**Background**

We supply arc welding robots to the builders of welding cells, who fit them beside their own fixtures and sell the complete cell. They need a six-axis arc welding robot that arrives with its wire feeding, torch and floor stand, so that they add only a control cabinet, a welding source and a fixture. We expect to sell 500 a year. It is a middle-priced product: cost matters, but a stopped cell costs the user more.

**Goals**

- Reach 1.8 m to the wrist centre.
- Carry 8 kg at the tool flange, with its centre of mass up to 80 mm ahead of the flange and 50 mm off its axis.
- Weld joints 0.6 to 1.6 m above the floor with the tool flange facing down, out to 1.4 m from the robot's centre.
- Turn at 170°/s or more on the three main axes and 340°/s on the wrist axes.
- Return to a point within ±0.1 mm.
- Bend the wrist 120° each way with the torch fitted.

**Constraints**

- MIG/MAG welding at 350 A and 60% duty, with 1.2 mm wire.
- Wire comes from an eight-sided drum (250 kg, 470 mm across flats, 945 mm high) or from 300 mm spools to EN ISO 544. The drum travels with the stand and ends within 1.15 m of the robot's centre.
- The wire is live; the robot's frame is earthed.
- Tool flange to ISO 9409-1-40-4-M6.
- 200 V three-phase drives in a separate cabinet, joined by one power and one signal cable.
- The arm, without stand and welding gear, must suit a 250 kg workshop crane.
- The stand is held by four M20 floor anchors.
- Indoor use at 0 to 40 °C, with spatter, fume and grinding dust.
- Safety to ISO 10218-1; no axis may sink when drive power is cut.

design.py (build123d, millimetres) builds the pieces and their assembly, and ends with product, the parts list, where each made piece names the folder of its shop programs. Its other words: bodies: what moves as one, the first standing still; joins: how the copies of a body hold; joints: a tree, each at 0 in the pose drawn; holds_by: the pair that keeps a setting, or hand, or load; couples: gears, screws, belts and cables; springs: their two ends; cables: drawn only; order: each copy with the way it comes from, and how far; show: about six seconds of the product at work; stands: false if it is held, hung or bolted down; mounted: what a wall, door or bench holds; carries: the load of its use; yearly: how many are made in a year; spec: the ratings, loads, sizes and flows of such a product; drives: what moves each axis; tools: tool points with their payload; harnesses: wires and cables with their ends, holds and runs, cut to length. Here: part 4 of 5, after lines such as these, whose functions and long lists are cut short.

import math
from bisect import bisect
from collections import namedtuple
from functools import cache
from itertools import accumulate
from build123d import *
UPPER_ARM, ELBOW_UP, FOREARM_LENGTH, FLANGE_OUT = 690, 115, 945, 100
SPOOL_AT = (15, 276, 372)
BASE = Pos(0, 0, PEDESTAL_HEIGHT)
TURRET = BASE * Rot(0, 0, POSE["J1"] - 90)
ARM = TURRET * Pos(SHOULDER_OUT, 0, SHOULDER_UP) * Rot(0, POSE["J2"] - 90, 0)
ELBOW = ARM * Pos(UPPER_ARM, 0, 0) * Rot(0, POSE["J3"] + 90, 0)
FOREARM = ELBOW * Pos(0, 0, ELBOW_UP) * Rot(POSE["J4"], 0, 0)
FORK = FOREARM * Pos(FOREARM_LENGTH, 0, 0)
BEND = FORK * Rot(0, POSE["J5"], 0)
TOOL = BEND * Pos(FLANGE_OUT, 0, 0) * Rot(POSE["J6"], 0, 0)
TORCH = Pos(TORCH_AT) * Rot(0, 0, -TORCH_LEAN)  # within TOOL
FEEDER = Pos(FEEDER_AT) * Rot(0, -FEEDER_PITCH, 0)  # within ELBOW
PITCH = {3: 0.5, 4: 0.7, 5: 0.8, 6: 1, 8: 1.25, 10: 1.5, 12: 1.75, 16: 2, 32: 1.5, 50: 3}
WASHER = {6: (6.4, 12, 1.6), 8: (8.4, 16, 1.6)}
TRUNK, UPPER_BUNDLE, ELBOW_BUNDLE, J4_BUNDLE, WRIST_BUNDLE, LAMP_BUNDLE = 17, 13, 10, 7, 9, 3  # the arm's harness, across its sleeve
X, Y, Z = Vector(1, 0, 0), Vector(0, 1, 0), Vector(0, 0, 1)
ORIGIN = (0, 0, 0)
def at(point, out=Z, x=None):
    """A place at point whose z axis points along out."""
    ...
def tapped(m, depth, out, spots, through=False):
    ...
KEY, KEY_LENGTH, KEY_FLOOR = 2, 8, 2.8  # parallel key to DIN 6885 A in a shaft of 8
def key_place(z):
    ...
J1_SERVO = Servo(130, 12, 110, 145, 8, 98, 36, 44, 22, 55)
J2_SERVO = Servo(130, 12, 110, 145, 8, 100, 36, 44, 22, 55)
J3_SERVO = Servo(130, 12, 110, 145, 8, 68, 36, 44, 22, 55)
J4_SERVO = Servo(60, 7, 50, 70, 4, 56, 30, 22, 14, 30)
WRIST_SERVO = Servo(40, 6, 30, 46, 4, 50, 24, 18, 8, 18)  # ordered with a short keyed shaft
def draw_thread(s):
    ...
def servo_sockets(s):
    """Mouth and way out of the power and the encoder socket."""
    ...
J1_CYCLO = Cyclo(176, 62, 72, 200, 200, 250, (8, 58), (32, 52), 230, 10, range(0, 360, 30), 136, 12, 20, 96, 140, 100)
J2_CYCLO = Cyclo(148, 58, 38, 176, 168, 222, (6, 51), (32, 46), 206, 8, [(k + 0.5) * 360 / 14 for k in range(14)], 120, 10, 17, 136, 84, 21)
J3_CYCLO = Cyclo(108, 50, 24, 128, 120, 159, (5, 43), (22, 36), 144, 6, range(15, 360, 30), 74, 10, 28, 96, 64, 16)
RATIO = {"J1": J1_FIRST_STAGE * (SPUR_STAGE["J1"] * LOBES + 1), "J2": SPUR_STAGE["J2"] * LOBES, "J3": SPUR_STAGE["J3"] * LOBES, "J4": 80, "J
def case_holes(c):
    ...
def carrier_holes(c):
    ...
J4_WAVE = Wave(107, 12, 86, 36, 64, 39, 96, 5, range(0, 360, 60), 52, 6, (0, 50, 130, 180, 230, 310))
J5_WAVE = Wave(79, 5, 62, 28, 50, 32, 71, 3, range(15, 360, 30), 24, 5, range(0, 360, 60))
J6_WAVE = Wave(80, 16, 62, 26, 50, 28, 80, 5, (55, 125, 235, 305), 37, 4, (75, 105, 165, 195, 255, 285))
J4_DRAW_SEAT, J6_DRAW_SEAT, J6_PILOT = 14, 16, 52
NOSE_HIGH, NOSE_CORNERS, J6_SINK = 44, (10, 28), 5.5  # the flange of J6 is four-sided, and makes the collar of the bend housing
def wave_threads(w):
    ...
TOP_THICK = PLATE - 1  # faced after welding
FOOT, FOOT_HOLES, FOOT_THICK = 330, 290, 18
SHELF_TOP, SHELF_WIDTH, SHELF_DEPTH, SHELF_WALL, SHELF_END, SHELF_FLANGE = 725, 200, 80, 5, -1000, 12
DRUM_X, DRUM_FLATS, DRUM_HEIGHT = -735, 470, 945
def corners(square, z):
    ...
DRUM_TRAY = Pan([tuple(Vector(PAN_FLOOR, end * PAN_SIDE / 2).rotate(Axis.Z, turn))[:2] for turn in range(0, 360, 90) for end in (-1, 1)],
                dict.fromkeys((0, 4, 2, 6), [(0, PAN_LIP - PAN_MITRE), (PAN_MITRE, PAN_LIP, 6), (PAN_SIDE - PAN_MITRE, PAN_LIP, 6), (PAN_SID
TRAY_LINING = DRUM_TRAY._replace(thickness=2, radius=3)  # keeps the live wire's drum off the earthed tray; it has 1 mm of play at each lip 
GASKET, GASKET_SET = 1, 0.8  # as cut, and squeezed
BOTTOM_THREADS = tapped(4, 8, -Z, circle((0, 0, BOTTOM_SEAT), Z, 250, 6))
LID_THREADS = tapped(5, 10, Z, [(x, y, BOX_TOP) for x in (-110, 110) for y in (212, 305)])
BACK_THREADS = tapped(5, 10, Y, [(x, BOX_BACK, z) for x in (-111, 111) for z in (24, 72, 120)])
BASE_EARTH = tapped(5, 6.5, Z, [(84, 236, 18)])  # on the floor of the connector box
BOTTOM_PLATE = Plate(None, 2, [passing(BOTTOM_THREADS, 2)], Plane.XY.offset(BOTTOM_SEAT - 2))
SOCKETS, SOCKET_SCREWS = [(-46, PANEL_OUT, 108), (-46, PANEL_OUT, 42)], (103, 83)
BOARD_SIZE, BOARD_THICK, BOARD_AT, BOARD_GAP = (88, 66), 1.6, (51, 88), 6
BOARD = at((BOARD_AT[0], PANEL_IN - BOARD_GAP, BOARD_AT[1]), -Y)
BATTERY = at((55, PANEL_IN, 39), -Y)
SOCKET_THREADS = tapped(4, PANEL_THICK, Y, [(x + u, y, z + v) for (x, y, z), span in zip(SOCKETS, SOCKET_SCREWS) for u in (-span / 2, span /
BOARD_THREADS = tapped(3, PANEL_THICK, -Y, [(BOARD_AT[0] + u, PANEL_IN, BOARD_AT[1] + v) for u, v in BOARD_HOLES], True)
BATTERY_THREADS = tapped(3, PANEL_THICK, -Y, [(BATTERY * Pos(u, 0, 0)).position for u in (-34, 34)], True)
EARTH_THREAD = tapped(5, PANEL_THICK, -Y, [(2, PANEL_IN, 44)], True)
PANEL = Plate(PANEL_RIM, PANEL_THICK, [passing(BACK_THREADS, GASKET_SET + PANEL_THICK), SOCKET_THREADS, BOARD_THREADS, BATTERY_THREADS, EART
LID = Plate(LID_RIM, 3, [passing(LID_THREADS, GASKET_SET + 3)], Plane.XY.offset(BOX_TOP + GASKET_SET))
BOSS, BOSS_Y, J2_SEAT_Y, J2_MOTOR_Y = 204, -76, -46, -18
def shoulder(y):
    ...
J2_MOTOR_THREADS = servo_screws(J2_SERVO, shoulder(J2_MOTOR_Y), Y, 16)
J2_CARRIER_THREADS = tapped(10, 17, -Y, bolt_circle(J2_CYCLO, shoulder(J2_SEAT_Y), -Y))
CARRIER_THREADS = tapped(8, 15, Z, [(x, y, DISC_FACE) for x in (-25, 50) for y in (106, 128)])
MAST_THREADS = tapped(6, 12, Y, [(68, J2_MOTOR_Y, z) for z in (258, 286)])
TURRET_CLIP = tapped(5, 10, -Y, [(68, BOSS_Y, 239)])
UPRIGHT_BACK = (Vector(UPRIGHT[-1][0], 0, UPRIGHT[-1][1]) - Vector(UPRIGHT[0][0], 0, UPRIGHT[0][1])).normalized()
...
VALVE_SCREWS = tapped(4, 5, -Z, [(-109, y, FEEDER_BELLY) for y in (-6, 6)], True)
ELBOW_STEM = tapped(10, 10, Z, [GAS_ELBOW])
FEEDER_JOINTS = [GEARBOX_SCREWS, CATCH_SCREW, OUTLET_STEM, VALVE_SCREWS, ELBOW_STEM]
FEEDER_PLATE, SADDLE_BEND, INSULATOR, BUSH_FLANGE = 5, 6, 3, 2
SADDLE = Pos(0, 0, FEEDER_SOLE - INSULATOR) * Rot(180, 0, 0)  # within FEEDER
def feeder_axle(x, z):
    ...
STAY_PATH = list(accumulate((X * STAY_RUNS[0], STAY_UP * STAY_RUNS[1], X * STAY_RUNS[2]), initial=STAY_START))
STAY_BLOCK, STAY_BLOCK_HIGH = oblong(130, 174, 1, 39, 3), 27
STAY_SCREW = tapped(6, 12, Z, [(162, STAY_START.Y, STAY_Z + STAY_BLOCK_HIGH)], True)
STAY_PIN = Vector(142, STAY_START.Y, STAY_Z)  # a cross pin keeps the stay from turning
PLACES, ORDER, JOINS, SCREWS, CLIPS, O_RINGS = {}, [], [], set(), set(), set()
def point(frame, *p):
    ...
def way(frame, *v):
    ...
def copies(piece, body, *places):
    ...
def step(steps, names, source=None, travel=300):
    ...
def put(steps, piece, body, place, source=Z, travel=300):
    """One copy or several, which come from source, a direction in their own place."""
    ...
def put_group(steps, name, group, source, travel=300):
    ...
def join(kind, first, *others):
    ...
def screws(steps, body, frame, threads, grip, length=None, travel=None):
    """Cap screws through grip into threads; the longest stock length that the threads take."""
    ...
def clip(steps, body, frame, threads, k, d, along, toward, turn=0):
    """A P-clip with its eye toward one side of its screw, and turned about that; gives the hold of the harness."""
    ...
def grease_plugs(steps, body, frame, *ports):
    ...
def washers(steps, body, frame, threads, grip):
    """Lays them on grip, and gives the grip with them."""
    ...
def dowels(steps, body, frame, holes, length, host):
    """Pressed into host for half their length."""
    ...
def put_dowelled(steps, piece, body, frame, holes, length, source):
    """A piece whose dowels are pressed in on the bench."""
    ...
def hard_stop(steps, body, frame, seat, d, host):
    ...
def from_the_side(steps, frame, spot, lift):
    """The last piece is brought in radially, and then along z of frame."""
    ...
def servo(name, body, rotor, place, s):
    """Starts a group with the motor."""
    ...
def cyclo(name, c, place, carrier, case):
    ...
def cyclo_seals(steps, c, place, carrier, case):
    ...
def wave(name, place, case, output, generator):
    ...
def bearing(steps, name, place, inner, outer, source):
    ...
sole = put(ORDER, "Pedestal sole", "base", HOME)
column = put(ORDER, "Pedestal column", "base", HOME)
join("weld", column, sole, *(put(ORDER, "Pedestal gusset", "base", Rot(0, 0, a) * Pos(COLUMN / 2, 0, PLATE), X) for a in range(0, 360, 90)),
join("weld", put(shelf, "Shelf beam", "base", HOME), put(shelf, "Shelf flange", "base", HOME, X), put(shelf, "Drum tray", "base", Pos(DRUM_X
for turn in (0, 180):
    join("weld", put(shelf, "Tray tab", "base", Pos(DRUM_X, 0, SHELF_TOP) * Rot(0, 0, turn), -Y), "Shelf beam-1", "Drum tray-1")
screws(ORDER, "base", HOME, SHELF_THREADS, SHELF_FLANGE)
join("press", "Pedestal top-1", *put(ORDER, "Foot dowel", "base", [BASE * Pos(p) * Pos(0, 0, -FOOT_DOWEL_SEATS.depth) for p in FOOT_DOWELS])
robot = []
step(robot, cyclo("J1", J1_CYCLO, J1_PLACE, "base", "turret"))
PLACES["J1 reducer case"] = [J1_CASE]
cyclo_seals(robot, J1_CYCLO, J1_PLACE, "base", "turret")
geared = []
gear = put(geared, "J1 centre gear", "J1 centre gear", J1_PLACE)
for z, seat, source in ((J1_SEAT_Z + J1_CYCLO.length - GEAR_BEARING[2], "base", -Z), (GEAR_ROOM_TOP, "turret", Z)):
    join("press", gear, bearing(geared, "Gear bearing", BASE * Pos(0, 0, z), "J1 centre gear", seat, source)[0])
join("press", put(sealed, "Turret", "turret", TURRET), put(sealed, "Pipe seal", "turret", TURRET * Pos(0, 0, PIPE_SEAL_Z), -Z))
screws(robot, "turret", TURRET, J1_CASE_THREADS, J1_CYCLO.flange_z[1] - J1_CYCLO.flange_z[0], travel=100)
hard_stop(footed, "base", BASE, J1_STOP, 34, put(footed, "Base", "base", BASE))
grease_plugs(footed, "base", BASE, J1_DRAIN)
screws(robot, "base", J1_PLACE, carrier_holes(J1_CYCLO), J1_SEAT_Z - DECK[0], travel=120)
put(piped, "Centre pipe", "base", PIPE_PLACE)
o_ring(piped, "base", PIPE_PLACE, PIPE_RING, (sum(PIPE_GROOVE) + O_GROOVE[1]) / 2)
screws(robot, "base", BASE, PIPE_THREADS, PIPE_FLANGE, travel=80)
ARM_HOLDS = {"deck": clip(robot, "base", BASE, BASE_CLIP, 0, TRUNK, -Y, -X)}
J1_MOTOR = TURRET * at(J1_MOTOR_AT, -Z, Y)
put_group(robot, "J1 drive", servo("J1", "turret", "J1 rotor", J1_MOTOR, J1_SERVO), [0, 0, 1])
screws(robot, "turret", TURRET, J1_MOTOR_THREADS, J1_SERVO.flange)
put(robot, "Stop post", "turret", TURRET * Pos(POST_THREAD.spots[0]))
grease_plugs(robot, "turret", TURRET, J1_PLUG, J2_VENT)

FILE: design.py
# ---- J2
J2_PLACE = TURRET * at(shoulder(J2_SEAT_Y), -Y)
J2_CASE = ARM * at((0, J2_SEAT_Y, 0), -Y)
J2_MOTOR = TURRET * at(shoulder(J2_MOTOR_Y), -Y, -X)
geared = []
step(geared, cyclo("J2", J2_CYCLO, J2_PLACE, "turret", "upper arm"))
PLACES["J2 reducer case"] = [J2_CASE]
cyclo_seals(geared, J2_CYCLO, J2_PLACE, "turret", "upper arm")
put_group(robot, "J2 reducer", geared, way(TURRET, -Y))
screws(robot, "turret", TURRET, J2_CARRIER_THREADS, J2_CYCLO.length - 11)
put_group(robot, "J2 drive", servo("J2", "turret", "J2 rotor", J2_MOTOR, J2_SERVO), way(TURRET, Y))
screws(robot, "turret", TURRET, J2_MOTOR_THREADS, J2_SERVO.flange)
pinned = []
arm = put(pinned, "Upper arm", "upper arm", ARM)
for seat, d in ((J2_STOP, 44), (J3_STOPS, 34)):
    hard_stop(pinned, "upper arm", ARM, seat, d, arm)
put_group(robot, "upper arm", pinned, way(ARM, -Y))
screws(robot, "upper arm", J2_CASE, case_holes(J2_CYCLO), washers(robot, "upper arm", J2_CASE, case_holes(J2_CYCLO), ARM_FLANGE), 25, travel=100)
grease_plugs(robot, "upper arm", ARM, J2_PLUG, J3_PLUG)
put(robot, "Core cover", "upper arm", [ARM * at(p, Y) for p in CORE_HOLES])
screws(robot, "upper arm", ARM, CORE_THREADS, CORE_COVER.thickness)

# ---- J3
J3_PLACE = ELBOW * at((0, J3_SEAT_Y, 0), -Y)
J3_CASE = ARM * at((UPPER_ARM, J3_SEAT_Y, 0), -Y)
J3_MOTOR = ELBOW * at((0, ELBOW_SIDE, 0), -Y, X)
geared = []
step(geared, cyclo("J3", J3_CYCLO, J3_PLACE, "elbow", "upper arm"))
PLACES["J3 reducer case"] = [J3_CASE]
cyclo_seals(geared, J3_CYCLO, J3_PLACE, "elbow", "upper arm")
put_group(robot, "J3 reducer", geared, way(ARM, Y))
screws(robot, "upper arm", ARM, J3_CASE_THREADS, 7.5)
put(robot, "Elbow housing", "elbow", ELBOW, Y)
put(robot, "J3 clamp ring", "elbow", J3_PLACE * Pos(0, 0, -J3_WALL - J3_RING.thickness), -Z)
screws(robot, "elbow", J3_PLACE, carrier_holes(J3_CYCLO), J3_WALL + J3_RING.thickness, travel=150)
put_group(robot, "J3 drive", servo("J3", "elbow", "J3 rotor", J3_MOTOR, J3_SERVO), way(ELBOW, Y))
screws(robot, "elbow", ELBOW, J3_MOTOR_THREADS, J3_SERVO.flange)
grease_plugs(robot, "elbow", ELBOW, J3_VENT)

# ---- J4
J4_PLACE = ELBOW * at(roll_axis(J4_WAVE_X), X)
J4_MOTOR = ELBOW * at(roll_axis(J4_MOTOR_X), X)
ROLL = FOREARM * at(ORIGIN, X)
step(robot, wave("J4", J4_PLACE, "elbow", ("forearm", ROLL * Pos(0, 0, J4_WAVE_X)), "J4 rotor"), way(ELBOW, -X))
put(robot, "Roll cap", "elbow", J4_MOTOR, -Z)
screws(robot, "elbow", ELBOW, J4_THREADS, ELBOW_BACK - J4_MOTOR_X - CAP_SINK)
put_group(robot, "J4 drive", servo("J4", "elbow", "J4 rotor", J4_MOTOR, J4_SERVO), way(ELBOW, -X))
screws(robot, "elbow", J4_MOTOR, J4_MOTOR_THREADS, J4_SERVO.flange)
screws(robot, "J4 rotor", J4_MOTOR, draw_thread(J4_SERVO), J4_WAVE_X + J4_DRAW_SEAT - J4_MOTOR_X - J4_SERVO.reach, travel=200)
join("press", "Elbow housing-1", bearing(robot, "Roll bearing", ROLL * Pos(0, 0, ROLL_BEARING_X), "forearm", "elbow", Z)[1],
     put(robot, "Roll seal", "elbow", ROLL * Pos(0, 0, ELBOW_FRONT - ROLL_SEAL[2])))
ARM_HOLDS["wall"] = clip(robot, "elbow", ELBOW, LAMP_CLIP, 0, LAMP_BUNDLE, Z, X)

WRIST_HOLDS = {"chin": clip(robot, "elbow", ELBOW, CHIN_CLIP, 0, WRIST_BUNDLE, Z, -X)}
rolling = []
shaft = put(rolling, "Roll shaft", "forearm", ROLL)
dowels(rolling, "forearm", ROLL, ROLL_DOWEL, 12, shaft)
put_group(robot, "roll shaft", rolling, way(ELBOW, X))
screws(robot, "forearm", ROLL * Pos(0, 0, J4_WAVE_X), wave_threads(J4_WAVE), 10, travel=180)
join("press", shaft, put(robot, "Shaft grommet", "forearm", ROLL * Pos(ROLL_WIRE_HOLE), Z, 30))
put(robot, "Forearm", "forearm", FOREARM, X)
for spot in ROLL_THREADS.spots:
    thread = ROLL_THREADS._replace(spots=[spot])
    grip = washers(robot, "forearm", ROLL, thread, FOREARM_FLANGE)
    from_the_side(robot, ROLL, spot, 5)
    screws(robot, "forearm", ROLL, thread, grip)
    from_the_side(robot, ROLL, spot, 30)
join("press", "Forearm-1", put(robot, "Forearm grommet", "forearm", FOREARM * at(FOREARM_GROMMET.spots[0], X), Z, 30))

# ---- wrist: J6 in the bend housing, J5 in the fork
wrist = []
J5_PLACE, J6_PLACE, TOOL_PLACE = FORK * at((0, J5_WAVE_Y, 0), Y), BEND * at((NOSE_X, 0, 0), X), TOOL * at(ORIGIN, X)
ALONG, ACROSS = BEND * at(ORIGIN, X), BEND * at(ORIGIN, Y)
MESHED = ACROSS * Rot(0, 0, 180 / BEVEL_TEETH)


def set_screw(steps, body, place, thread):
    """It bears on the key, and only keeps the hub from sliding."""
    put(steps, "Set screw M3", body, place * at((KEY_FLOOR + KEY + 4, 0, thread.spots[0][2]), X), Z, 20)


def cartridge(steps, name, place, spun, body):
    group, spindle = [], []
    shaft = put(spindle, "Bevel shaft", body, spun)
    rings = [bearing(spindle, "Bevel bearing", place * Pos(0, 0, z), body, "bend housing", source) for z, source in zip(BEVEL_BEARING_Z, (-Z, Z))]
    join("press", shaft, *(inner for inner, _ in rings))
    put(spindle, "Key", body, [spun * key_place(z) for z in BEVEL_KEYS], Z, 30)
    housing = put(group, "Bevel cartridge", "bend housing", place)
    join("press", housing, *(outer for _, outer in rings))
    put_group(group, name + " spindle", spindle, way(place, -Z))
    join("snap", put(group, "Circlip", "bend housing", place * Pos(0, 0, CIRCLIP_Z[0]), -Z, 30), housing)
    put(group, "Mitre gear", body, spun, -Z)
    set_screw(group, body, spun, BEVEL_SCREW)
    put_group(steps, name, group, way(place, Z))


def pulley(body, place, z):
    put(wrist, "Pulley", body, place * Pos(0, 0, z))
    set_screw(wrist, body, place * Pos(0, 0, z), PULLEY_SCREW)


put(wrist, "Wrist fork", "forearm", FORK)
join("press", "Wrist fork-1", bearing(wrist, "Cheek bearing", ACROSS * Pos(0, 0, CHEEK_OUT - CHEEK_BEARING[2]), "bend housing", "forearm", Z)[1])
put(wrist, "Keeper washer", "forearm", [FORK * at(p, Y) for p in KEEPER_THREADS.spots], Z, 30)
screws(wrist, "forearm", FORK, KEEPER_THREADS, KEEPER_WASHER[2])
dowels(wrist, "forearm", FORK, FORK_DOWEL, 12, "Wrist fork-1")
put(wrist, "Bend housing", "bend housing", BEND, X)
step(wrist, wave("J5", J5_PLACE, "forearm", ("bend housing", ACROSS * Pos(0, 0, J5_WAVE_Y)), "J5 input"), way(FORK, -Y))
screws(wrist, "forearm", FORK, J5_THREADS, J5_WAVE.thick)
put(wrist, "J5 clamp ring", "bend housing", ACROSS * Pos(0, 0, J5_SEAT_Y + J5_WALL), Z, 120)
screws(wrist, "bend housing", ACROSS * Pos(0, 0, J5_WAVE_Y), wave_threads(J5_WAVE), J5_WALL + J5_RING.thickness, travel=120)
cartridge(wrist, "cross cartridge", ACROSS, MESHED, "J6 cross shaft")
screws(wrist, "bend housing", BEND, CARTRIDGE_THREADS[0], CHEEK_OUT - BEND_SIDE - CARTRIDGE_SINK)
cartridge(wrist, "nose cartridge", ALONG, ALONG, "J6 input")
screws(wrist, "bend housing", BEND, CARTRIDGE_THREADS[1], CHEEK_OUT - BEND_SIDE - CARTRIDGE_SINK)
grease_plugs(wrist, "bend housing", BEND, BEND_PLUG)
step(wrist, wave("J6", J6_PLACE, "bend housing", ("tool", TOOL_PLACE * Pos(0, 0, NOSE_X - FLANGE_OUT)), "J6 input"), way(BEND, X))
screws(wrist, "bend housing", BEND, J6_THREADS, J6_WAVE.thick - J6_SINK)
screws(wrist, "J6 input", ALONG, BEVEL_SHAFT_CUTS[0], NOSE_X + J6_DRAW_SEAT - BEVEL_SHAFT[1])
pinned = []
join("press", put(pinned, "Tool flange", "tool", TOOL_PLACE), put(pinned, "Dowel 6", "tool", TOOL_PLACE * Pos(20, 0, -5.5)))
put_group(wrist, "tool flange", pinned, way(TOOL, X))
screws(wrist, "tool", TOOL_PLACE * Pos(0, 0, NOSE_X - FLANGE_OUT), wave_threads(J6_WAVE), FLANGE_THICK - FLANGE_SINK)
WRIST_MOTORS = {}
for axis, sense, x, driven, spun in (("J5", -1, J5_MOTOR_X, "J5 input", FORK * at(ORIGIN, -Y)), ("J6", 1, J6_MOTOR_X, "J6 cross shaft", MESHED)):
    seat = WRIST_MOTORS[axis] = FORK * at((x, sense * CHEEK_OUT, 0), Y * sense)
    drive = servo("Wrist", "forearm", f"{axis} rotor", seat, WRIST_SERVO)
    put(drive, "Motor plate", "forearm", seat)
    screws(drive, "forearm", seat, WRIST_MOTOR_THREADS, WRIST_SERVO.flange)
    put_group(wrist, f"{axis} drive", drive, way(seat, Z))
    screws(wrist, "forearm", FORK, PLATE_THREADS[sense], MOTOR_PLATE)
    pulley(f"{axis} rotor", seat, PULLEY_Y - CHEEK_OUT)
    pulley(driven, spun, PULLEY_Y)
    wrist.append({"put": copies(f"{axis} belt", "forearm", FORK * at((0, sense * (PULLEY_Y + 2), 0), Y * sense)), "in_place": "wound"})  # slipped on with its pulleys
put_group(robot, "wrist", wrist, way(FOREARM, X))
for spot in FORK_THREADS.spots:
    thread = FORK_THREADS._replace(spots=[spot])
    grip = washers(robot, "forearm", FORK, thread, END_WALL)
    from_the_side(robot, ROLL, Vector(spot.Y, spot.Z), -6)
    screws(robot, "forearm", FORK, thread, grip)
    from_the_side(robot, ROLL, Vector(spot.Y, spot.Z), -30)

# ---- what holds the harness, and the connector plate
mast = []
guard = put(mast, "Guard tube", "turret", TURRET)
join("weld", guard, put(mast, "Harness mast", "turret", TURRET, X))
robot += [{"group": "mast", "steps": mast}, {"put": ["@mast"], "path": [[0, 0, 20], [3 * c for c in way(TURRET, Y)], [0, 0, 300]]}]
screws(robot, "turret", TURRET, MAST_THREADS, MAST.thickness)
join("press", guard, put(robot, "Guard grommet", "turret", TURRET * Pos(0, 0, GUARD_Z[1]), Z, 30))
ARM_HOLDS |= {"mast": clip(robot, "turret", TURRET, MAST_CLIP, 0, UPPER_BUNDLE, -Z, X), "shoulder": clip(robot, "turret", TURRET, SHOULDER_CLIP, 0, CONDUIT, -Y, -UPRIGHT_BACK, 20),
              "middle": clip(robot, "upper arm", ARM, HARNESS_CLIP, 0, CONDUIT, X, -Y),
              "loop": clip(robot, "upper arm", ARM, CONDUIT_CLIP, 0, CONDUIT, CONDUIT_SEAT.x_axis.direction, CONDUIT_SEAT.y_axis.direction),
              "side": clip(robot, "elbow", ELBOW, ELBOW_CLIP, 0, J4_BUNDLE, -X, Z)}
put(robot, "Conduit gland", "elbow", ELBOW * GLAND)
join("press", "Elbow housing-1", put(robot, "Outlet grommet", "elbow", ELBOW * at(OUTLET_AT, Y), Z, 30))
put(robot, "Servo lamp", "elbow", ELBOW * at(LAMP_AT, -Y))
FRAME_SCREW, = screws(robot, "base", BASE, BASE_EARTH, 1, travel=150)
put(robot, "Connector gasket", "base", BASE, Y)
panel = []
put(panel, "Connector plate", "base", BASE)
for name, spot in zip(("Power", "Signal"), SOCKETS):
    step(panel, copies(f"{name} socket", "base", BASE * at(spot, Y)) + copies(f"{name} insert", "base", BASE * at(spot, Y)), [0, 1, 0])
screws(panel, "base", BASE, SOCKET_THREADS, 4)
put(panel, "Board spacer", "base", [BASE * at(p, -Y) for p in BOARD_THREADS.spots])
put(panel, "Encoder board", "base", BASE * BOARD)
screws(panel, "base", BASE, BOARD_THREADS, BOARD_GAP + BOARD_THICK, 12)
put(panel, "Battery pack", "base", BASE * BATTERY)
screws(panel, "base", BASE, BATTERY_THREADS, 3)
EARTH_SCREW, = screws(panel, "base", BASE, EARTH_THREAD, 1, 6)
put_group(robot, "panel", panel, [0, 1, 0])
screws(robot, "base", BASE, BACK_THREADS, GASKET_SET + PANEL.thickness)

# ---- covers
put(robot, "Bottom cover", "base", BASE, -Z, 30)
screws(robot, "base", BASE, BOTTOM_THREADS, BOTTOM_PLATE.thickness)
put(robot, "Lid gasket", "base", BASE, Z, 30)
put(robot, "Base lid", "base", BASE, Z, 30)
screws(robot, "base", BASE, LID_THREADS, GASKET_SET + LID.thickness)
put(robot, "Elbow cover", "elbow", ELBOW, Y, 30)
screws(robot, "elbow", ELBOW, CHIN_THREADS, CHIN_COVER.thickness)
for sense in (-1, 1):
    cheek = FORK * at((0, sense * CHEEK_OUT, 0), Y * sense)
    put(robot, "Wrist gasket", "forearm", cheek)
    put(robot, "Wrist cover", "forearm", cheek * Pos(0, 0, GASKET_SET))
    screws(robot, "forearm", FORK, COVER_THREADS[sense], GASKET_SET + COVER_SEAT)

# ---- the finished arm is lifted onto the pedestal
put_group(ORDER, "robot", robot, [0, 0, 1], 60)
for spot in map(Vector, corners(FOOT_HOLES, FOOT_THICK)):
    for piece, seat, lift in (("Foot washer", 0, 20), ("Foot bolt", 3, 70)):
        put(ORDER, piece, "base", BASE * Pos(spot + Z * seat))
        from_the_side(ORDER, BASE, spot, lift)
put(ORDER, "Foot nut", "base", [BASE * at(p, -Z) for p in corners(FOOT_HOLES, -TOP_THICK)], Z, 60)

# ---- wire feeder and stay
FEED = ELBOW * FEEDER
feeder = []
step(feeder, [n for piece in ("Feeder frame", "Feeder motor", "Feeder cover", "Feeder outlet", "Gas valve", "Gas elbow") for n in copies(piece, "elbow", FEED)]
     + copies("Feeder rotor", "feed", FEED * feeder_axle(FEED_MOTOR_X, FEED_MOTOR_Z))
     + [n for k, x in enumerate(ROLLS_X) for n in copies("Feed roll", f"feed roll {k + 1}", FEED * feeder_axle(x, FEED_ROLL_Z))
        + copies("Pressure roll", f"pressure roll {k + 1}", FEED * feeder_axle(x, PRESS_ROLL_Z))]
     + [n for x, turn in zip(KNOBS_X, (0, 180)) for piece in ("Pressure arm", "Pressure knob") for n in copies(piece, "elbow", FEED * Pos(x, 0, 0) * Rot(0, 0, turn))])
put(feeder, "Feeder insulator", "elbow", FEED, -Z)
put(feeder, "Feeder bracket", "elbow", FEED * SADDLE)
put(feeder, "Insulating bush", "elbow", [FEED * at(Vector(p) - Z * (INSULATOR + FEEDER_PLATE), -Z) for p in FEEDER_FIXING.spots])
screws(feeder, "elbow", FEED, FEEDER_FIXING, INSULATOR + FEEDER_PLATE + BUSH_FLANGE)
put(feeder, "Conduit coupling", "elbow", FEED * at(FEEDER_INLET.spots[0], -X))
FEEDER_SCREW, = screws(feeder, "elbow", FEED, FEEDER_STUD, 3)
put_group(ORDER, "feeder", feeder, way(ELBOW, -X), 160)
screws(ORDER, "elbow", ELBOW, FEEDER_THREADS, FEEDER_PLATE)
put(ORDER, "Stay block", "elbow", ELBOW)
screws(ORDER, "elbow", ELBOW, STAY_THREADS, STAY_BLOCK_HIGH)
put(ORDER, "Cable stay", "elbow", ELBOW, X, 80)
join("press", "Stay block-1", put(ORDER, "Stay pin", "elbow", ELBOW * Pos(STAY_PIN + Z), Z, 40))
put(ORDER, "Set screw M6", "elbow", ELBOW * Pos(STAY_SCREW.spots[0]), Z, 30)

# ---- torch
put_dowelled(ORDER, "Insulating adaptor", "tool", TOOL_PLACE, ADAPTOR_CUTS[-1], 12, Z)
screws(ORDER, "tool", TOOL_PLACE, FLANGE_THREADS, washers(ORDER, "tool", TOOL_PLACE, FLANGE_THREADS, ADAPTOR - ADAPTOR_SINK))
put_dowelled(ORDER, "Collision mount", "tool", TOOL_PLACE, MOUNT_DOWELS, 16, Z)
screws(ORDER, "tool", TOOL_PLACE, ADAPTOR_THREADS, MOUNT_END - ADAPTOR - MOUNT_SINK, 30)
put_dowelled(ORDER, "Torch bracket", "tool", TOOL, BRACKET_DOWELS, 16, X)
screws(ORDER, "tool", TOOL_PLACE, MOUNT_THREADS, BRACKET_FOOT)
sensor = []
put(sensor, "Seam sensor", "tool", TOOL)
put(sensor, "Sensor holder", "tool", TOOL * HOLDER_PLACE)
screws(sensor, "tool", TOOL, SENSOR_THREADS, HOLDER_THICK)
put(sensor, "Spatter shield", "tool", TOOL, X)
screws(sensor, "tool", TOOL, SHIELD_THREADS, SHIELD.thickness)
put_group(ORDER, "sensor", sensor, way(TOOL, -Y), 60)
for threads in HOLDER_THREADS:
    screws(ORDER, "tool", TOOL, threads, HOLDER_PLAY + HOLDER_THICK)
TORCH_HOLDS = {"bracket": clip(ORDER, "tool", TOOL, LEAD_CLIP, 0, 4, -Y, -X, -25)}
GUN = TOOL * TORCH
put(ORDER, "Torch clamp", "tool", GUN * Rot(180, 0, 0), -Y)
step(ORDER, [n for piece in ("Torch body", "Torch handle", "Torch neck") for n in copies(piece, "tool", GUN)]
     + [n for piece in ("Gas nozzle", "Contact tip") for n in copies(piece, "tool", GUN * NOZZLE)], way(GUN, Y))
put(ORDER, "Torch clamp", "tool", GUN, Y)
screws(ORDER, "tool", TOOL, CLAMP_THREADS, 2 * CLAMP_HIGH, 50)
join("press", "Torch body-1", "Torch handle-1", "Torch neck-1")
join("press", "Contact tip-1", "Torch neck-1", "Gas nozzle-1")

# ---- spool carrier: MAG welded
carrier = []
upright = put(carrier, "Carrier upright", "turret", TURRET)
join("weld", upright, put(carrier, "Carrier foot", "turret", TURRET, -Z))
guide = []
join("weld", put(guide, "Carrier arm", "turret", TURRET), put(guide, "Guide bar", "turret", TURRET, Y))
put(guide, "Wire nipple", "turret", NIPPLE := TURRET * Pos(GUIDE_THREAD.spots[0]))
put(guide, "Conduit coupling", "turret", NIPPLE * Pos(NIPPLE_THREAD.spots[0]))
SPOOL = TURRET * Pos(SPOOL_AT)
CASE = SPOOL * Pos(0, SPINDLE_BACK, 0) * CASE_SEAT.inverse()
put(carrier, "Spool tub", "turret", CASE, Y)
screws(carrier, "turret", TURRET, tapped(6, 0, -Y, TUB_HOLES.spots), 0, 35)
for piece, lift in (("Washer M6", 0), ("Lock nut", WASHER[6][2])):
    put(carrier, piece, "turret", [SPOOL * at((0, SPINDLE_BACK + CASE_WALL + lift, -drop), Y) for drop in TUB_DROPS], Z, 30)
AXLE = SPOOL * at(ORIGIN, Y)
put(carrier, "Spool spindle", "turret", AXLE, -Y, 100)
screws(carrier, "turret", AXLE, SPINDLE_CUTS[0], UPRIGHT_BAR[1])
put(carrier, "Spindle stud", "turret", AXLE * Pos(0, 0, SPINDLE_END + 50))
join("glue", "Spool spindle-1", put(carrier, "Brake disc", "turret", AXLE * Pos(0, 0, BRAKE_Z[0])))
step(carrier, copies("Spool hub", "spool hub", AXLE) + copies("Hub nut", "spool hub", AXLE), way(AXLE, Z))
BRAKE_STACK = list(accumulate((BRAKE_WASHER[2], SPRING_FITTED, WASHER[8][2]), initial=BRAKE_Z[1]))
for piece, z in zip(("Brake washer", "Brake spring", "Washer M8", "Brake nut"), BRAKE_STACK):
    put(carrier, piece, "turret", AXLE * Pos(0, 0, z))
carrier.append({"put": copies("Spool lid", "turret", CASE), "path": [[0, 0, 60], [250 * c for c in way(TURRET, Y)]]})
for turn in (0, 180):
    join("clamp", put(carrier, "Spool latch", "turret", CASE * Rot(0, 0, turn), X), "Spool tub-1", "Spool lid-1")
put(carrier, "Spool cover", "turret", AXLE)
put(carrier, "Cover nut", "turret", AXLE * Pos(0, 0, SIDE_COVER_Z[1]))
put_group(carrier, "wire guide", guide, [0, 0, 1])
screws(carrier, "turret", TURRET, CARRIER_ARM_THREADS, ARM_BAR[0])
for piece, spots in (("Bulkhead", SUPPLY_SOCKETS[:1]), ("Lead socket", SUPPLY_SOCKETS[1:])):
    put(carrier, piece, "turret", [TURRET * Pos(p) for p in spots], -Z, 60)
put_group(ORDER, "spool carrier", carrier, way(TURRET, Y))
screws(ORDER, "turret", TURRET, CARRIER_THREADS, CARRIER_FOOT.thickness)

# ---- dress cables and wire supply
put(ORDER, "Terminal box", "turret", TURRET, -Y)
screws(ORDER, "turret", TURRET, TERMINAL_THREADS, TERMINAL_DEPTH)
TERMINAL_SCREW, = screws(ORDER, "turret", TURRET, TERMINAL_STUD, 3)
put(ORDER, "Cable tray", "upper arm", ARM * TRAY_PLACE)
screws(ORDER, "upper arm", ARM, TRAY_THREADS, TRAY_THICK)
put(ORDER, "Cable lug", "elbow", ELBOW, -X)
screws(ORDER, "elbow", ELBOW, LUG_THREADS, CABLE_LUG.thickness)
WELD_HOLDS = {"tail": clip(ORDER, "upper arm", ARM * TRAY_PLACE, TRAY_LOW_CLIP, 0, 18, TRAY_RAMP.x_axis.direction, Y),
              "middle": clip(ORDER, "upper arm", ARM * TRAY_PLACE, TRAY_CLIPS, 0, 18, X, Y), "top": clip(ORDER, "upper arm", ARM * TRAY_PLACE, TRAY_CLIPS, 1, 18, X, Y, 24)}
SUPPLY_HOLDS = {"leg": clip(ORDER, "turret", TURRET, TURRET_CLIP, 0, 18, -X, -Z), "low": clip(ORDER, "upper arm", ARM, BUNDLE_CLIPS, 0, 18, X, Y),
                "middle": clip(ORDER, "upper arm", ARM, BUNDLE_CLIPS, 1, 18, X, Y), "high": clip(ORDER, "upper arm", ARM, BUNDLE_CLIPS, 2, 18, X, Y),
                "fin": clip(ORDER, "upper arm", ARM, FIN_CLIP, 0, 18, FIN_SLOPE, Y), "lug": clip(ORDER, "elbow", ELBOW, LUG_CLIP, 0, 18, X, Z, 42),
                "barrel": clip(ORDER, "elbow", ELBOW, BARREL_CLIP, 0, 18, X, -Y, 40)}
CONNECTOR = FEED * at(FEEDER_OUTLET.spots[0], X)
put(ORDER, "Torch connector", "elbow", CONNECTOR, Z, 40)
LINING_PLACE = Pos(DRUM_X, 0, SHELF_TOP + DRUM_TRAY.thickness)
join("glue", "Drum tray-1", put(ORDER, "Tray lining", "base", LINING_PLACE))
DRUM = LINING_PLACE * Pos(0, 0, TRAY_LINING.thickness)
join("rests", put(ORDER, "Wire drum", "base", DRUM), "Tray lining-1")


# ======================================================================== wiring
def plug(on, by, frame, spot, out, row=None, **more):
    return {"on": on, "by": by, "at": point(frame, spot), "out": way(frame, out)} | ({"row": way(frame, row)} if row else {}) | more


def hold(frame, spot, along, **by):
    return by | {"at": point(frame, spot), "along": way(frame, along)}


def led(frame, *spots):
    return [point(frame, p) for p in spots]


def covered(cover, *via):
    return {"via": list(via), "cover": cover}


def on_the_way(by, body, frame, spot, along):
    """A splice, or the end of a cable's jacket."""
    return hold(frame, spot, along, by=by, body=body)


def inline(by, z, out, mate):
    """One half of a plug pair in the elbow's cable room, where the wrist's harness parts from the arm's."""
    return {"by": by, "body": "elbow", "at": point(ELBOW, 160, 2, z), "out": way(ELBOW, out), "row": way(ELBOW, X), "mates": mate}


def motor_cores(k):
    """Net, wire and amps, in the order of the motor's pins."""
    size, amps, brake = {1: (14, 9, 0.9), 2: (14, 10, 0.9), 3: (16, 6, 0.9), 4: (22, 2, 0.35)}.get(k, (22, 1.1, 0.35))
    return [(net, f"AWG{awg} PTFE flex 600 V {colour}", a) for net, awg, colour, a in (
        (f"U{k}", size, "red", amps), (f"V{k}", size, "white", amps), (f"W{k}", size, "black", amps), ("PE", size, "green-yellow", 0),
        (f"BRAKE{k}", 24, "yellow", brake), ("24V RETURN", 24, "brown", brake))]


def encoder_cores(k):
    """Three twisted pairs and the screen."""
    return [("+5V", "red", 0.1), ("GND", "black", 0.1), ("VBAT", "pink", 0.001), ("GND", "grey", 0.001), (f"SD{k}P", "blue", 0.02), (f"SD{k}N", "violet", 0.02), ("SCREEN", "screen", 0)]


def encoder_cable(k, start, end, start_pin=1, end_pin=1):
    return {"kind": "3x2x0.14 screened robot cable", "d": 4, "from": start, "to": end,
            "cores": [[net, str(start_pin + n), str(end_pin + n), colour, a] for n, (net, colour, a) in enumerate(encoder_cores(k))]}


# Power socket: 1 to 6 are contacts of 40 A for the phases of J1 and J2; 7 to 26 bear 16 A; 27 is the frame's leading earth contact
ARM_ENDS = {"power": plug("Power socket-1", "heavy-duty 27", BASE, Vector(SOCKETS[0]) - Y * 6, -Y, X, drawn="Power insert-1", amps=16),
            "earth": plug(EARTH_SCREW, "ring M5", BASE, EARTH_THREAD.spots[0], Z, -Y),
            "frame": plug(FRAME_SCREW, "ring M5", BASE, BASE_EARTH.spots[0], -X, Z),
            "bond": on_the_way("splice", "base", BASE, (14, 228, 28), Y), "common": on_the_way("splice", "base", BASE, (-10, 228, 26), Y),
            "lamp": plug("Servo lamp-1", "JST PH 2", ELBOW, Vector(LAMP_AT) + Y * LAMP_STEM, Y, X),
            "motors": inline("Micro-Fit 2x6", 20, -Y, "Wrist.motors"), "encoders": inline("Nano-Fit 2x7", 34, -Y, "Wrist.encoders")}
ARM_WIRES = [*(["PE", end, "bond.1", "AWG14 PTFE flex 600 V green-yellow"] for end in ("power.27", "earth.1", "frame.1")),
             ["24V RETURN", "power.26", "common.1", "AWG16 PTFE flex 600 V brown", 3.8],
             ["LAMP", "power.25", "lamp.1", "AWG24 PTFE flex 600 V orange", 0.02], ["24V RETURN", "common.1", "lamp.2", "AWG24 PTFE flex 600 V brown", 0.02]]
WRIST_ENDS = {"motors": inline("Micro-Fit 2x6", 20, Y, "Arm.motors"), "encoders": inline("Nano-Fit 2x7", 34, Y, "Arm.encoders"),
              "s5": on_the_way("strip", "forearm", FORK, (-212, 2, -5), (1, 0.1, -0.4)), "s6": on_the_way("strip", "forearm", FORK, (-212, -5, 2), (1, -0.4, 0.1))}
ARM_CABLES, WRIST_WIRES, WRIST_CABLES = [], [], []

for k, (name, copy, place, s, plugs) in enumerate((
        ("J1", 1, J1_MOTOR, J1_SERVO, ("M23 6", "M12 8")), ("J2", 1, J2_MOTOR, J2_SERVO, ("M23 6", "M12 8")),
        ("J3", 1, J3_MOTOR, J3_SERVO, ("M17 6", "M12 8")), ("J4", 1, J4_MOTOR, J4_SERVO, ("M17 6", "M12 8")),
        ("Wrist", 1, WRIST_MOTORS["J5"], WRIST_SERVO, ("Nano-Fit 2x3", "JST GH 7")), ("Wrist", 2, WRIST_MOTORS["J6"], WRIST_SERVO, ("Nano-Fit 2x3", "JST GH 7"))), 1):
    in_wrist = s is WRIST_SERVO
    for end, part, by, socket in zip("me", ("encoder" if in_wrist else "brake", "encoder"), plugs, servo_sockets(s)):
        (WRIST_ENDS if in_wrist else ARM_ENDS)[f"{end}{k}"] = plug(f"{name} {part}-{copy}", by, place, *socket, X if in_wrist else Y, keyed="numbered sleeves")
    ARM_ENDS[f"b{k}"] = {"board": "Encoder board-1", "ref": f"J{k}", "keyed": "numbered sleeves"}
    starts = [*(f"power.{3 * k - n}" for n in (2, 1, 0)), "bond.1", f"power.{18 + k}", "common.1"]
    for pin, (start, (net, *wire)) in enumerate(zip(starts, motor_cores(k)), 1):
        ARM_WIRES.append([net, start, f"motors.{6 * (k - 5) + pin}" if in_wrist else f"m{k}.{pin}", *wire])
        if in_wrist:
            WRIST_WIRES.append([net, ARM_WIRES[-1][2], f"m{k}.{pin}", *wire])
    if in_wrist:
        ARM_CABLES.append(encoder_cable(k, f"b{k}", "encoders", end_pin=7 * (k - 5) + 1))
        WRIST_CABLES.append(encoder_cable(k, "encoders", f"s{k}", start_pin=7 * (k - 5) + 1))
        WRIST_WIRES += [[net, f"s{k}.{pin}", f"e{k}.{pin}", "AWG26 PTFE " + colour.replace("screen", "white"), a] for pin, (net, colour, a) in enumerate(encoder_cores(k), 1)]
    else:
        ARM_CABLES.append(encoder_cable(k, f"b{k}", f"e{k}"))
ARM_HOLDS |= {"box": hold(BASE, (0, 160, 35), Y), "board": hold(BASE, (48, 246, 94), (0.2, 1, 0.3)),
              "guard": hold(TURRET, (0, 0, GUARD_Z[1] - 4), Z, by="Guard grommet-1"), "turret": hold(TURRET, (0, 0, 492), Z), "j1": hold(TURRET, (-35, 85, 485), (-0.1, 0.3, -1)),
              "gland": hold(ELBOW * GLAND * GLAND_MOUTH, (0, 0, GLAND_LENGTH - 2), -Z, by="Conduit gland-1"), "elbow": hold(ELBOW, Vector(GLAND_AT) + Y * 17, Y),
              "inside": hold(ELBOW, Vector(OUTLET_AT) - Y * 17, Y),
              "outlet": hold(ELBOW, Vector(OUTLET_AT) - Y * 3, Y, by="Outlet grommet-1"), "j3": hold(ELBOW, Vector(OUTLET_AT) + Y * 15, Y), "j4": hold(ELBOW, (10, 90, 90), (-1, 0.7, 0.4))}
WRIST_HOLDS |= {"pair": hold(ELBOW, (136, 40, 22), (-1, 0, -0.4)), "shaft": hold(ROLL, Vector(ROLL_WIRE_HOLE) - Z * 3, Z, by="Shaft grommet-1"),
                "end": hold(FOREARM, Vector(FOREARM_GROMMET.spots[0]) - X * 3, X, by="Forearm grommet-1", after="Forearm grommet-1"), "wrist": hold(FORK, (-232, 0, 0), X)}
ROLL_LOOP = [(112 + a / 15, -40 * math.cos(math.radians(a)), ELBOW_UP + 40 * math.sin(math.radians(a))) for a in range(0, 780, 45)]
GAS_HOSE, SPIRAL, TORCH_HOSE = {"kind": "black gas hose", "d": 9}, "grey spiral", "conduit 21"
TOOL_CORES = [[net, str(pin), str(pin), colour, a] for pin, (net, colour, a) in enumerate((
    ("+24V", "brown", 0.2), ("SEAM A", "white", 0.02), ("0V", "blue", 0.2), ("SEAM B", "black", 0.02), ("SHOCK IN", "grey", 0.01), ("SHOCK OUT", "pink", 0.01)), 1)]
MOUNT_SOCKET = Vector(0, 1, -1).normalized()

HARNESSES = [
    {"name": "Signal", "after": "Battery pack-1",
     "ends": {"socket": plug("Signal socket-1", "heavy-duty 18", BASE, Vector(SOCKETS[1]) - Y * 6, -Y, X, drawn="Signal insert-1", amps=10), "board": {"board": "Encoder board-1", "ref": "J7"}},
     "runs": [["socket", 150, *led(BASE, (-8, 258, 58)), "board"]],
     "cables": [{"kind": "8x2x0.14 screened cable", "d": 5.4, "from": "socket", "to": "board", "cores": [[net, str(pin), str(pin), colour, a] for pin, (net, colour, a) in enumerate(
         [core for k in (1, 4, 2, 5, 3, 6) for core in encoder_cores(k)[4:6]] + 2 * [("+5V", "red", 0.3)] + 2 * [("GND", "black", 0.3)] + [("SCREEN", "screen", 0)], 1)]}]},
    {"name": "Battery", "after": "Battery pack-1",
     "ends": {"pack": plug("Battery pack-1", "lead", BASE * BATTERY, (-18, 0, 20), Z, X), "board": {"board": "Encoder board-1", "ref": "J8"}},
     "runs": [["pack", 59, "board"]],
     "wires": [["BATT", "pack.1", "board.1", "AWG24 red", 0.001], ["GND", "pack.2", "board.2", "AWG24 black", 0.001]]},
    # It goes in wound round the roll shaft; the forearm is slid over its free end, whose plugs then pass into the fork
    {"name": "Wrist", "after": "Shaft grommet-1", "ends": WRIST_ENDS, "holds": WRIST_HOLDS, "wires": WRIST_WIRES, "cables": WRIST_CABLES,
     "runs": [["motors", 42, "pair"], ["encoders", 45, "pair"], covered("braid", "pair", 110, *led(ELBOW, (114, 22, 2), (113, -4, -2)), "chin"),
              covered("braid", "chin", 600, *led(ELBOW, *ROLL_LOOP), "shaft"), covered("braid", "shaft", 500, "end"), ["end", 14, "wrist"],
              ["wrist", 160, *led(FORK, (-196, 4, 22), (-170, 14, 26), (-146, 28, 22), (-138, 50, 10)), "m5"], ["wrist", 100, *led(FORK, (-201, -14, -6), (-194, -32, -7), (-188, -50, -7)), "m6"],
              ["wrist", 21, "s5"], covered("twisted", "s5", 140, *led(FORK, (-196, 6, -22), (-170, 14, -26), (-146, 28, -22), (-138, 48, -10)), "e5"),
              ["wrist", 21, "s6"], covered("twisted", "s6", 80, *led(FORK, (-198, -16, 6), (-194, -32, 7), (-188, -48, 7)), "e6")]},
    {"name": "Arm", "after": "@panel", "ends": ARM_ENDS, "holds": ARM_HOLDS, "wires": ARM_WIRES, "cables": ARM_CABLES,
     "runs": [covered("braid", "power", 205, *led(BASE, (-66, 266, 100), (-62, 226, 62), (-22, 200, 40)), "box"),  # with slack to draw the plate out, for battery and board
              covered("braid", "board", 140, *led(BASE, (30, 208, 66)), "box"),
              ["earth", 125, *led(BASE, (6, 296, 76), (16, 268, 38)), "bond"], ["frame", 80, *led(BASE, (40, 252, 26)), "bond"], ["bond", 75, "box"], ["common", 75, "box"],
              *([f"b{k}", n, "board"] for k, n in enumerate((65, 60, 66, 63, 58, 65), 1)), covered("braid", "box", 63, "deck"),
              covered("braid", "deck", 512, *led(BASE, (0, 44, 34), (0, 6, 62), (0, 0, 130), (0, 0, 300)), "guard"), covered("sleeve", "guard", 26, "turret"),
              covered("sleeve", "turret", 145, *led(TURRET, (-16, 38, 536)), "j1"),
              covered("sleeve", "j1", 200, *led(TURRET, (-56, 140, 420), (-96, 156, 386)), "m1"), covered("sleeve", "j1", 150, *led(TURRET, (-52, 110, 440), (-92, 116, 421)), "e1"),
              covered("sleeve", "j1", 150, *led(TURRET, (-30, 100, 398)), "m2"), covered("sleeve", "j1", 195, *led(TURRET, (-14, 130, 392)), "e2"),
              covered("sleeve", "turret", 205, *led(TURRET, (10, 0, 526), (42, 0, 528), (58, 0, 480)), "mast"),
              covered("sleeve", "mast", 195, *led(TURRET, (52, 8, 310), (46, 8, 268), (40, -16, 252)), "shoulder"),
              covered("conduit 20", "shoulder", 610, *led(TURRET, (30, -150, 330), (70, -180, 436), (152, -178, 534), (226, -172, 626)), "middle"),
              covered("conduit 20", "middle", 242, *led(ARM, (470, -132, 88), (540, -146, 104)), "loop"),
              covered("conduit 20", "loop", 440, *led(ARM, (626, -206, 28), (638, -246, -60), (636, -226, -150), (644, -160, -196)), "gland"),
              ["gland", 36, "elbow"], ["elbow", 50, "motors"], ["elbow", 44, "encoders"],
              covered("sleeve", "elbow", 106, *led(ELBOW, (150, -24, 12), (122, -30, 0)), "wall"), covered("sleeve", "wall", 108, *led(ELBOW, (97, -32, 64), (101, -36, 100)), "lamp"),
              covered("braid", "elbow", 130, *led(ELBOW, (126, 0, 26)), "inside"), covered("sleeve", "inside", 14, "outlet"), covered("sleeve", "outlet", 18, "j3"),
              covered("sleeve", "j3", 145, *led(ELBOW, (130, 116, 16), (164, 134, 6)), "m3"), covered("sleeve", "j3", 175, *led(ELBOW, (116, 130, 32), (146, 172, 12)), "e3"),
              covered("sleeve", "j3", 170, *led(ELBOW, (112, 110, 32), (138, 100, 58), (120, 76, 72)), "side"), covered("sleeve", "side", 77, "j4"),
              covered("sleeve", "j4", 105, *led(ELBOW, (-24, 120, 108), (-48, 120, 114)), "m4"), covered("sleeve", "j4", 145, *led(ELBOW, (-36, 122, 98), (-76, 112, 110)), "e4")]},
    {"name": "Welding", "holds": WELD_HOLDS,
     "ends": {"box": plug(TERMINAL_SCREW, "ring M10", TURRET, TERMINAL_STUD.spots[0], (0.3, 0, 1), -Y), "feeder": plug(FEEDER_SCREW, "ring M10", FEED, FEEDER_STUD.spots[0], (0.25, -1, 0), Z)},
     "runs": [covered("sleeve", "box", 500, *led(TURRET, (-62, -180, 305), (-10, -200, 382), (100, -222, 462), (200, -244, 496)), "tail"), covered("sleeve", "tail", 200, "middle"), covered("sleeve", "middle", 180, "top"),
              covered("sleeve", "top", 570, *led(ELBOW, (-40, -240, -44), (-84, -240, 36), (-80, -210, 136), (-70, -150, 212), (-80, -70, 256)), "feeder")],
     "wires": [["ARC", "box.1", "feeder.1", "95 mm2 silicone black", 270]]},  # 350 A at 60% duty heats as 270 A without end
    {"name": "Supply", "holds": SUPPLY_HOLDS | {"foot": hold(TURRET, (100, 50, 262), (0.5, -1, -0.5)), "split": hold(ELBOW, (128, 10, 230), (-0.35, 0.6, 0.7)),
                                               "fan": hold(FEED, (122, 36, -30), (-0.75, 0.45, 0.5))},
     "ends": {name: plug(on, by, TURRET, Vector(p) + Z * BULKHEAD_HEIGHT, Z, X, keyed="coloured sleeves")
              for name, on, by, p in zip(("gas", "control", "sense"), ("Bulkhead-1", "Lead socket-1", "Lead socket-2"), ("fitting", "M12 8", "M12 8"), SUPPLY_SOCKETS)}
     | {name: plug("Feeder frame-1", "M12 8", FEED, FEEDER_SOCKETS[name], X, Y, keyed="coloured sleeves") for name in ("drive", "relay")}
     | {"valve": plug("Gas elbow-1", "fitting", FEED, GAS_INLET, X)},
     "runs": [*([end, n, *led(TURRET, (x + 12, 125, 292)), "foot"] for end, n, (x, _, _) in zip(("gas", "control", "sense"), (180, 160, 180), SUPPLY_SOCKETS)),
              covered(SPIRAL, "foot", 225, *led(TURRET, (138, -20, 230), (138, -70, 228), (108, -96, 230)), "leg"),
              covered(SPIRAL, "leg", 640, *led(TURRET, (-10, -112, 228), (-50, -136, 300), (-56, -136, 400), (30, -122, 490), (160, -118, 540)), "low"), covered(SPIRAL, "low", 131, "middle"),
              covered(SPIRAL, "middle", 131, "high"), covered(SPIRAL, "high", 114, *led(ARM, (556, -115, 62)), "fin"),
              covered(SPIRAL, "fin", 650, *led(ARM, (618, -128, 180), (640, -156, 258), (696, -172, 296), (760, -164, 272), (806, -130, 210), (822, -96, 130)), "lug"),
              covered("ties", "lug", 241, *led(ELBOW, (15, -84, 166)), "barrel"), covered("ties", "barrel", 88, "split"), covered("ties", "split", 120, "fan"),
              ["split", 288, *led(FEED, (166, 16, -70), (120, 60, -40), (60, 70, 16)), "valve"],
              ["fan", 115, "drive"], ["fan", 119, "relay"]],
     "cables": [GAS_HOSE | {"from": "gas", "to": "valve"},
                {"kind": "8x0.5 robot cable", "d": 8, "from": "control", "to": "drive", "cores": [[net, str(pin), str(pin), colour, a] for pin, (net, colour, a) in enumerate((
                    ("FEED+", "white", 2), ("FEED-", "brown", 2), ("FEED 5V", "green", 0.05), ("FEED 0V", "yellow", 0.05), ("FEED A", "grey", 0.01), ("FEED B", "pink", 0.01),
                    ("VALVE+", "blue", 0.3), ("VALVE-", "red", 0.3)), 1)]},
                {"kind": "6x0.25 screened robot cable", "d": 6, "from": "sense", "to": "relay", "cores": TOOL_CORES}]},
    # The torch's hose package: three fine-stranded welding leads, gas hose, wire liner and sensor cables lie loose in a conduit, so that they bear the twist of J4 and J6
    {"name": "Torch",
     "ends": {"feeder": plug("Torch connector-1", "lead", CONNECTOR, (0, 0, PLUG_LENGTH), Z, X), "torch": plug("Torch handle-1", "lead", GUN, (-2, 0, 0), -X, Y),
              "relay": plug("Feeder frame-1", "M12 8", FEED, FEEDER_SOCKETS["torch"], X, Y, keyed="coloured sleeves"),
              "sensor": plug("Seam sensor-1", "M8 4", TOOL, SENSOR_SOCKET, -X, Y, exit=way(TOOL, 0, 0.6, 1)),
              "shock": plug("Collision mount-1", "M8 3", TOOL, X * 30 + MOUNT_SOCKET * (MOUNT / 2), MOUNT_SOCKET, X)},
     "holds": TORCH_HOLDS | {"root": hold(CONNECTOR, (0, 0, PLUG_LENGTH + 48), Z), "stay": hold(ELBOW, STAY_PATH[-1] - X * 12 + Z * 21, X, tie="Cable stay-1"),
                             "tip": hold(GUN, (-27, 0, 0), X)},
     "runs": [covered("sleeve", "feeder", 48, "root"), ["relay", 192, *led(FEED, (90, 34, -16), (146, 22, -8)), "root"], covered(TORCH_HOSE, "root", 193, "stay"),
              covered(TORCH_HOSE, "stay", 1360, *led(ELBOW, (346, 134, 250), (360, 225, 105), (390, 330, -45), (555, 352, -168), (758, 264, -80), (864, 168, 114)), "tip"),
              covered("sleeve", "tip", 25, "torch"), ["tip", 194, *led(GUN, (-6, 28, 4), (36, 46, 10), (76, 32, 22)), "bracket"],
              ["bracket", 150, *led(TOOL, (34, 46, 32), (18, 6, 38)), "sensor"], ["tip", 156, *led(TOOL, (-4, 112, -34), (22, 76, -60)), "shock"]],
     "wires": [["ARC", f"feeder.{pin}", f"torch.{pin}", "16 mm2 silicone flex black", 90] for pin in (1, 2, 3)],
     "cables": [{"kind": "black EPDM gas hose", "d": 5, "from": "feeder", "to": "torch"}, {"kind": "black wire liner hose", "d": 4.5, "from": "feeder", "to": "torch"},
                {"kind": "4x0.14 screened robot cable", "d": 4, "from": "relay", "to": "sensor", "cores": TOOL_CORES[:4]},
                {"kind": "2x0.25 robot cable", "d": 3.5, "from": "relay", "to": "shock", "cores": [[net, pin, to, *rest] for (net, pin, _, *rest), to in zip(TOOL_CORES[4:], "13")]}]}]

# ======================================================================== list of pieces
LIGHT, DARK, BLUE, BLACK, RED = "#cfd0cc paint", "#39424c paint", "#1460c0 paint", "#1b1b1e paint", "#c4243c plastic"
A356, BAR, SHEET, S235, C45 = "aluminium A356", "aluminium 6061-T6", "aluminium 5052-H32", "mild steel S235", "steel C45"  # the links of A356 come from the foundry in temper T6
MADE = {
    (S235, BLUE): ["Pedestal sole", "Pedestal column", "Pedestal gusset", "Pedestal top", "Shelf beam", "Shelf flange", "Drum tray", "Tray tab"],
    ("cast iron", DARK): ["Base", "Turret"],
    (S235, DARK): ["Connector plate", "Base lid", "Bottom cover", "Harness mast", "Guard tube", "Carrier foot", "Carrier upright", "Carrier arm", "Guide bar"],
    (A356, LIGHT): ["Upper arm", "Elbow housing", "Forearm", "Wrist fork", "Bend housing", "Wrist cover"],
    (S235, LIGHT): ["Cable tray", "Cable lug"], (SHEET, LIGHT): ["Core cover", "Elbow cover"], (BAR, LIGHT): ["Roll cap"],
    (S235, "#55565e paint"): ["Feeder bracket"], (C45, BLACK): ["Cable stay"], (S235, "zinc steel"): ["Motor plate", "Spatter shield", "Sensor holder"],
    (C45, "blackened steel"): ["Centre pipe", "Roll shaft", "Bevel cartridge", "Bevel shaft", "J3 clamp ring", "J5 clamp ring"], (C45, "nickel"): ["Tool flange"],
    ("alloy steel 42CrMo4", "blackened steel"): ["Stop pin"], ("stainless steel 304", "steel"): ["Brake spring"],
    (BAR, "aluminium"): ["Torch bracket", "Stay block", "Spool spindle", "Torch clamp"],
    ("phenolic laminate", "#a8947c plastic"): ["Insulating adaptor", "Feeder insulator"],
    ("rubber NBR", "black rubber"): ["Connector gasket", "Lid gasket", "Wrist gasket"],
    ("PC", "grey plastic"): ["Tray lining"],
    ("ABS", "#1c1e26 plastic"): ["Spool tub", "Spool lid", "Spool cover"], ("FR4", "green"): ["Encoder board"]}
PIECES = {name: {"folder": name.lower().replace(" ", "_"), "material": material, "finish": finish} for (material, finish), names in MADE.items() for name in names}


def female(*cuts):
    return [{"male": False, "d": c.size, "pitch": PITCH[c.size], "from": list(Vector(p)), "to": list(Vector(p) - c.out * c.depth)} for c in cuts if c.kind == "tap" for p in c.spots]


def male(m, length, top=0):
    return [{"male": True, "d": m, "pitch": PITCH[m], "from": [0, 0, top], "to": [0, 0, top - length]}]


def mating(cut):
    return [thread | {"male": True} for thread in female(cut)]


def buy(piece, what, grams, finish="steel", threads=None, material="steel"):
    PIECES[piece] = {"bought": what, "grams": grams, "finish": finish, "material": material} | ({"threads": threads} if threads else {})


for name, s, watts, torque, rpm, kg in (("J1", J1_SERVO, 1600, 7.6, 4500, 9.5), ("J2", J2_SERVO, 2000, 9.5, 4500, 10), ("J3", J3_SERVO, 1000, 4.8, 4500, 6.7),
                                        ("J4", J4_SERVO, 250, 0.8, 6000, 1.3), ("Wrist", WRIST_SERVO, 100, 0.32, 6000, 0.64)):
    what = f"AC servo motor 200 V {watts} W, {torque} N m rated, {rpm} rpm at most, frame {s.frame}, with 24 V brake and 17-bit absolute encoder"
    buy(f"{name} motor", what, round(540 * kg), "#211a1e paint")
    buy(f"{name} brake", what, round(200 * kg), BLACK)
    buy(f"{name} encoder", what, round(40 * kg), BLACK)
    buy(f"{name} rotor", what, round(220 * kg), threads=None if s is WRIST_SERVO else female(draw_thread(s)))
for name, c, size, grams in (("J1", J1_CYCLO, "100C hollow", (5200, 4900, 170, 1700, 200, 350)), ("J2", J2_CYCLO, "80E", (3700, 3500, 145, 1200, 240, 250)),
                             ("J3", J3_CYCLO, "42N", (1600, 2050, 105, 320, 120, 330))):
    what = f"two-stage cycloidal reducer, class RV-{size}, {RATIO[name]:.4g}:1, with main bearings and input gear"
    buy(f"{name} reducer case", what, grams[0], "#8b9096 paint" if c is J1_CYCLO else LIGHT, female(case_holes(c)))
    buy(f"{name} carrier", what, grams[1], threads=None if c is J2_CYCLO else female(carrier_holes(c)))
    for part, each in zip(("main bearing", "cycloid disc", "crank", "input gear"), grams[2:]):
        buy(f"{name} {part}", what, each)
buy("J1 centre gear", PIECES["J1 carrier"]["bought"], 3300)
for name, w, size, grams in (("J4", J4_WAVE, "25", 1500), ("J5", J5_WAVE, "17 with keyed input shaft", 600), ("J6", J6_WAVE, "17", 620)):
    what = f"strain wave reducer size {size}, {RATIO[name]}:1, with crossed roller bearing"
    buy(f"{name} circular spline", what, round(0.55 * grams), LIGHT if w is J6_WAVE else "steel")
    buy(f"{name} flexspline", what, round(0.27 * grams), threads=female(wave_threads(w)))
    buy(f"{name} wave generator", what, round(0.18 * grams))
for name, what, grams in (("Roll bearing", "ball bearing 6816-2RS 80x100x10", 150), ("Cheek bearing", "ball bearing 6810-2RS 50x65x7", 52), ("Bevel bearing", "ball bearing 698-2RS C3 8x19x6", 8),
                          ("Gear bearing", "ball bearing 6814 70x90x10", 134)):
    for ring in ("inner", "outer"):
        buy(f"{name} {ring} ring", what, grams / 2)
FEEDER_UNIT, TORCH_UNIT = "four-roll wire feeder, 24 V 48 W motor with encoder, gearbox and gas valve", "robot MIG/MAG torch 350 A, neck 22 degrees, for 1.2 mm wire"
buy("Feeder frame", FEEDER_UNIT, 1100, "#45464f paint", female(FEEDER_FIXING, FEEDER_INLET, KNOB_THREADS, *FEEDER_JOINTS), "aluminium")
buy("Feeder outlet", FEEDER_UNIT, 240, "brass", female(FEEDER_STUD, FEEDER_OUTLET) + mating(OUTLET_STEM), "brass")
buy("Feeder motor", FEEDER_UNIT, 1530, BLACK, mating(GEARBOX_SCREWS))
buy("Feeder cover", FEEDER_UNIT, 50, "#34343c plastic", mating(CATCH_SCREW), "PA6")
buy("Gas valve", FEEDER_UNIT, 170, BLACK, mating(VALVE_SCREWS), "brass")
buy("Gas elbow", FEEDER_UNIT, 30, "brass", mating(ELBOW_STEM), "brass")
for piece, grams, finish in (("Feeder rotor", 230, "steel"), ("Feed roll", 140, "steel"), ("Pressure roll", 75, "steel"), ("Pressure arm", 70, "#85868c paint"), ("Pressure knob", 30, "black plastic")):
    buy(piece, FEEDER_UNIT, grams, finish, male(6, 24, 32) if piece == "Pressure knob" else None)
for piece, grams, finish, material in (("Torch body", 420, "#4a4744 plastic", "brass"), ("Torch handle", 130, RED, "PA6"), ("Torch neck", 220, "#6a5c58 paint", "copper"),
                                       ("Gas nozzle", 70, "nickel", "copper"), ("Contact tip", 45, "copper", "copper")):
    buy(piece, TORCH_UNIT, grams, finish, material=material)
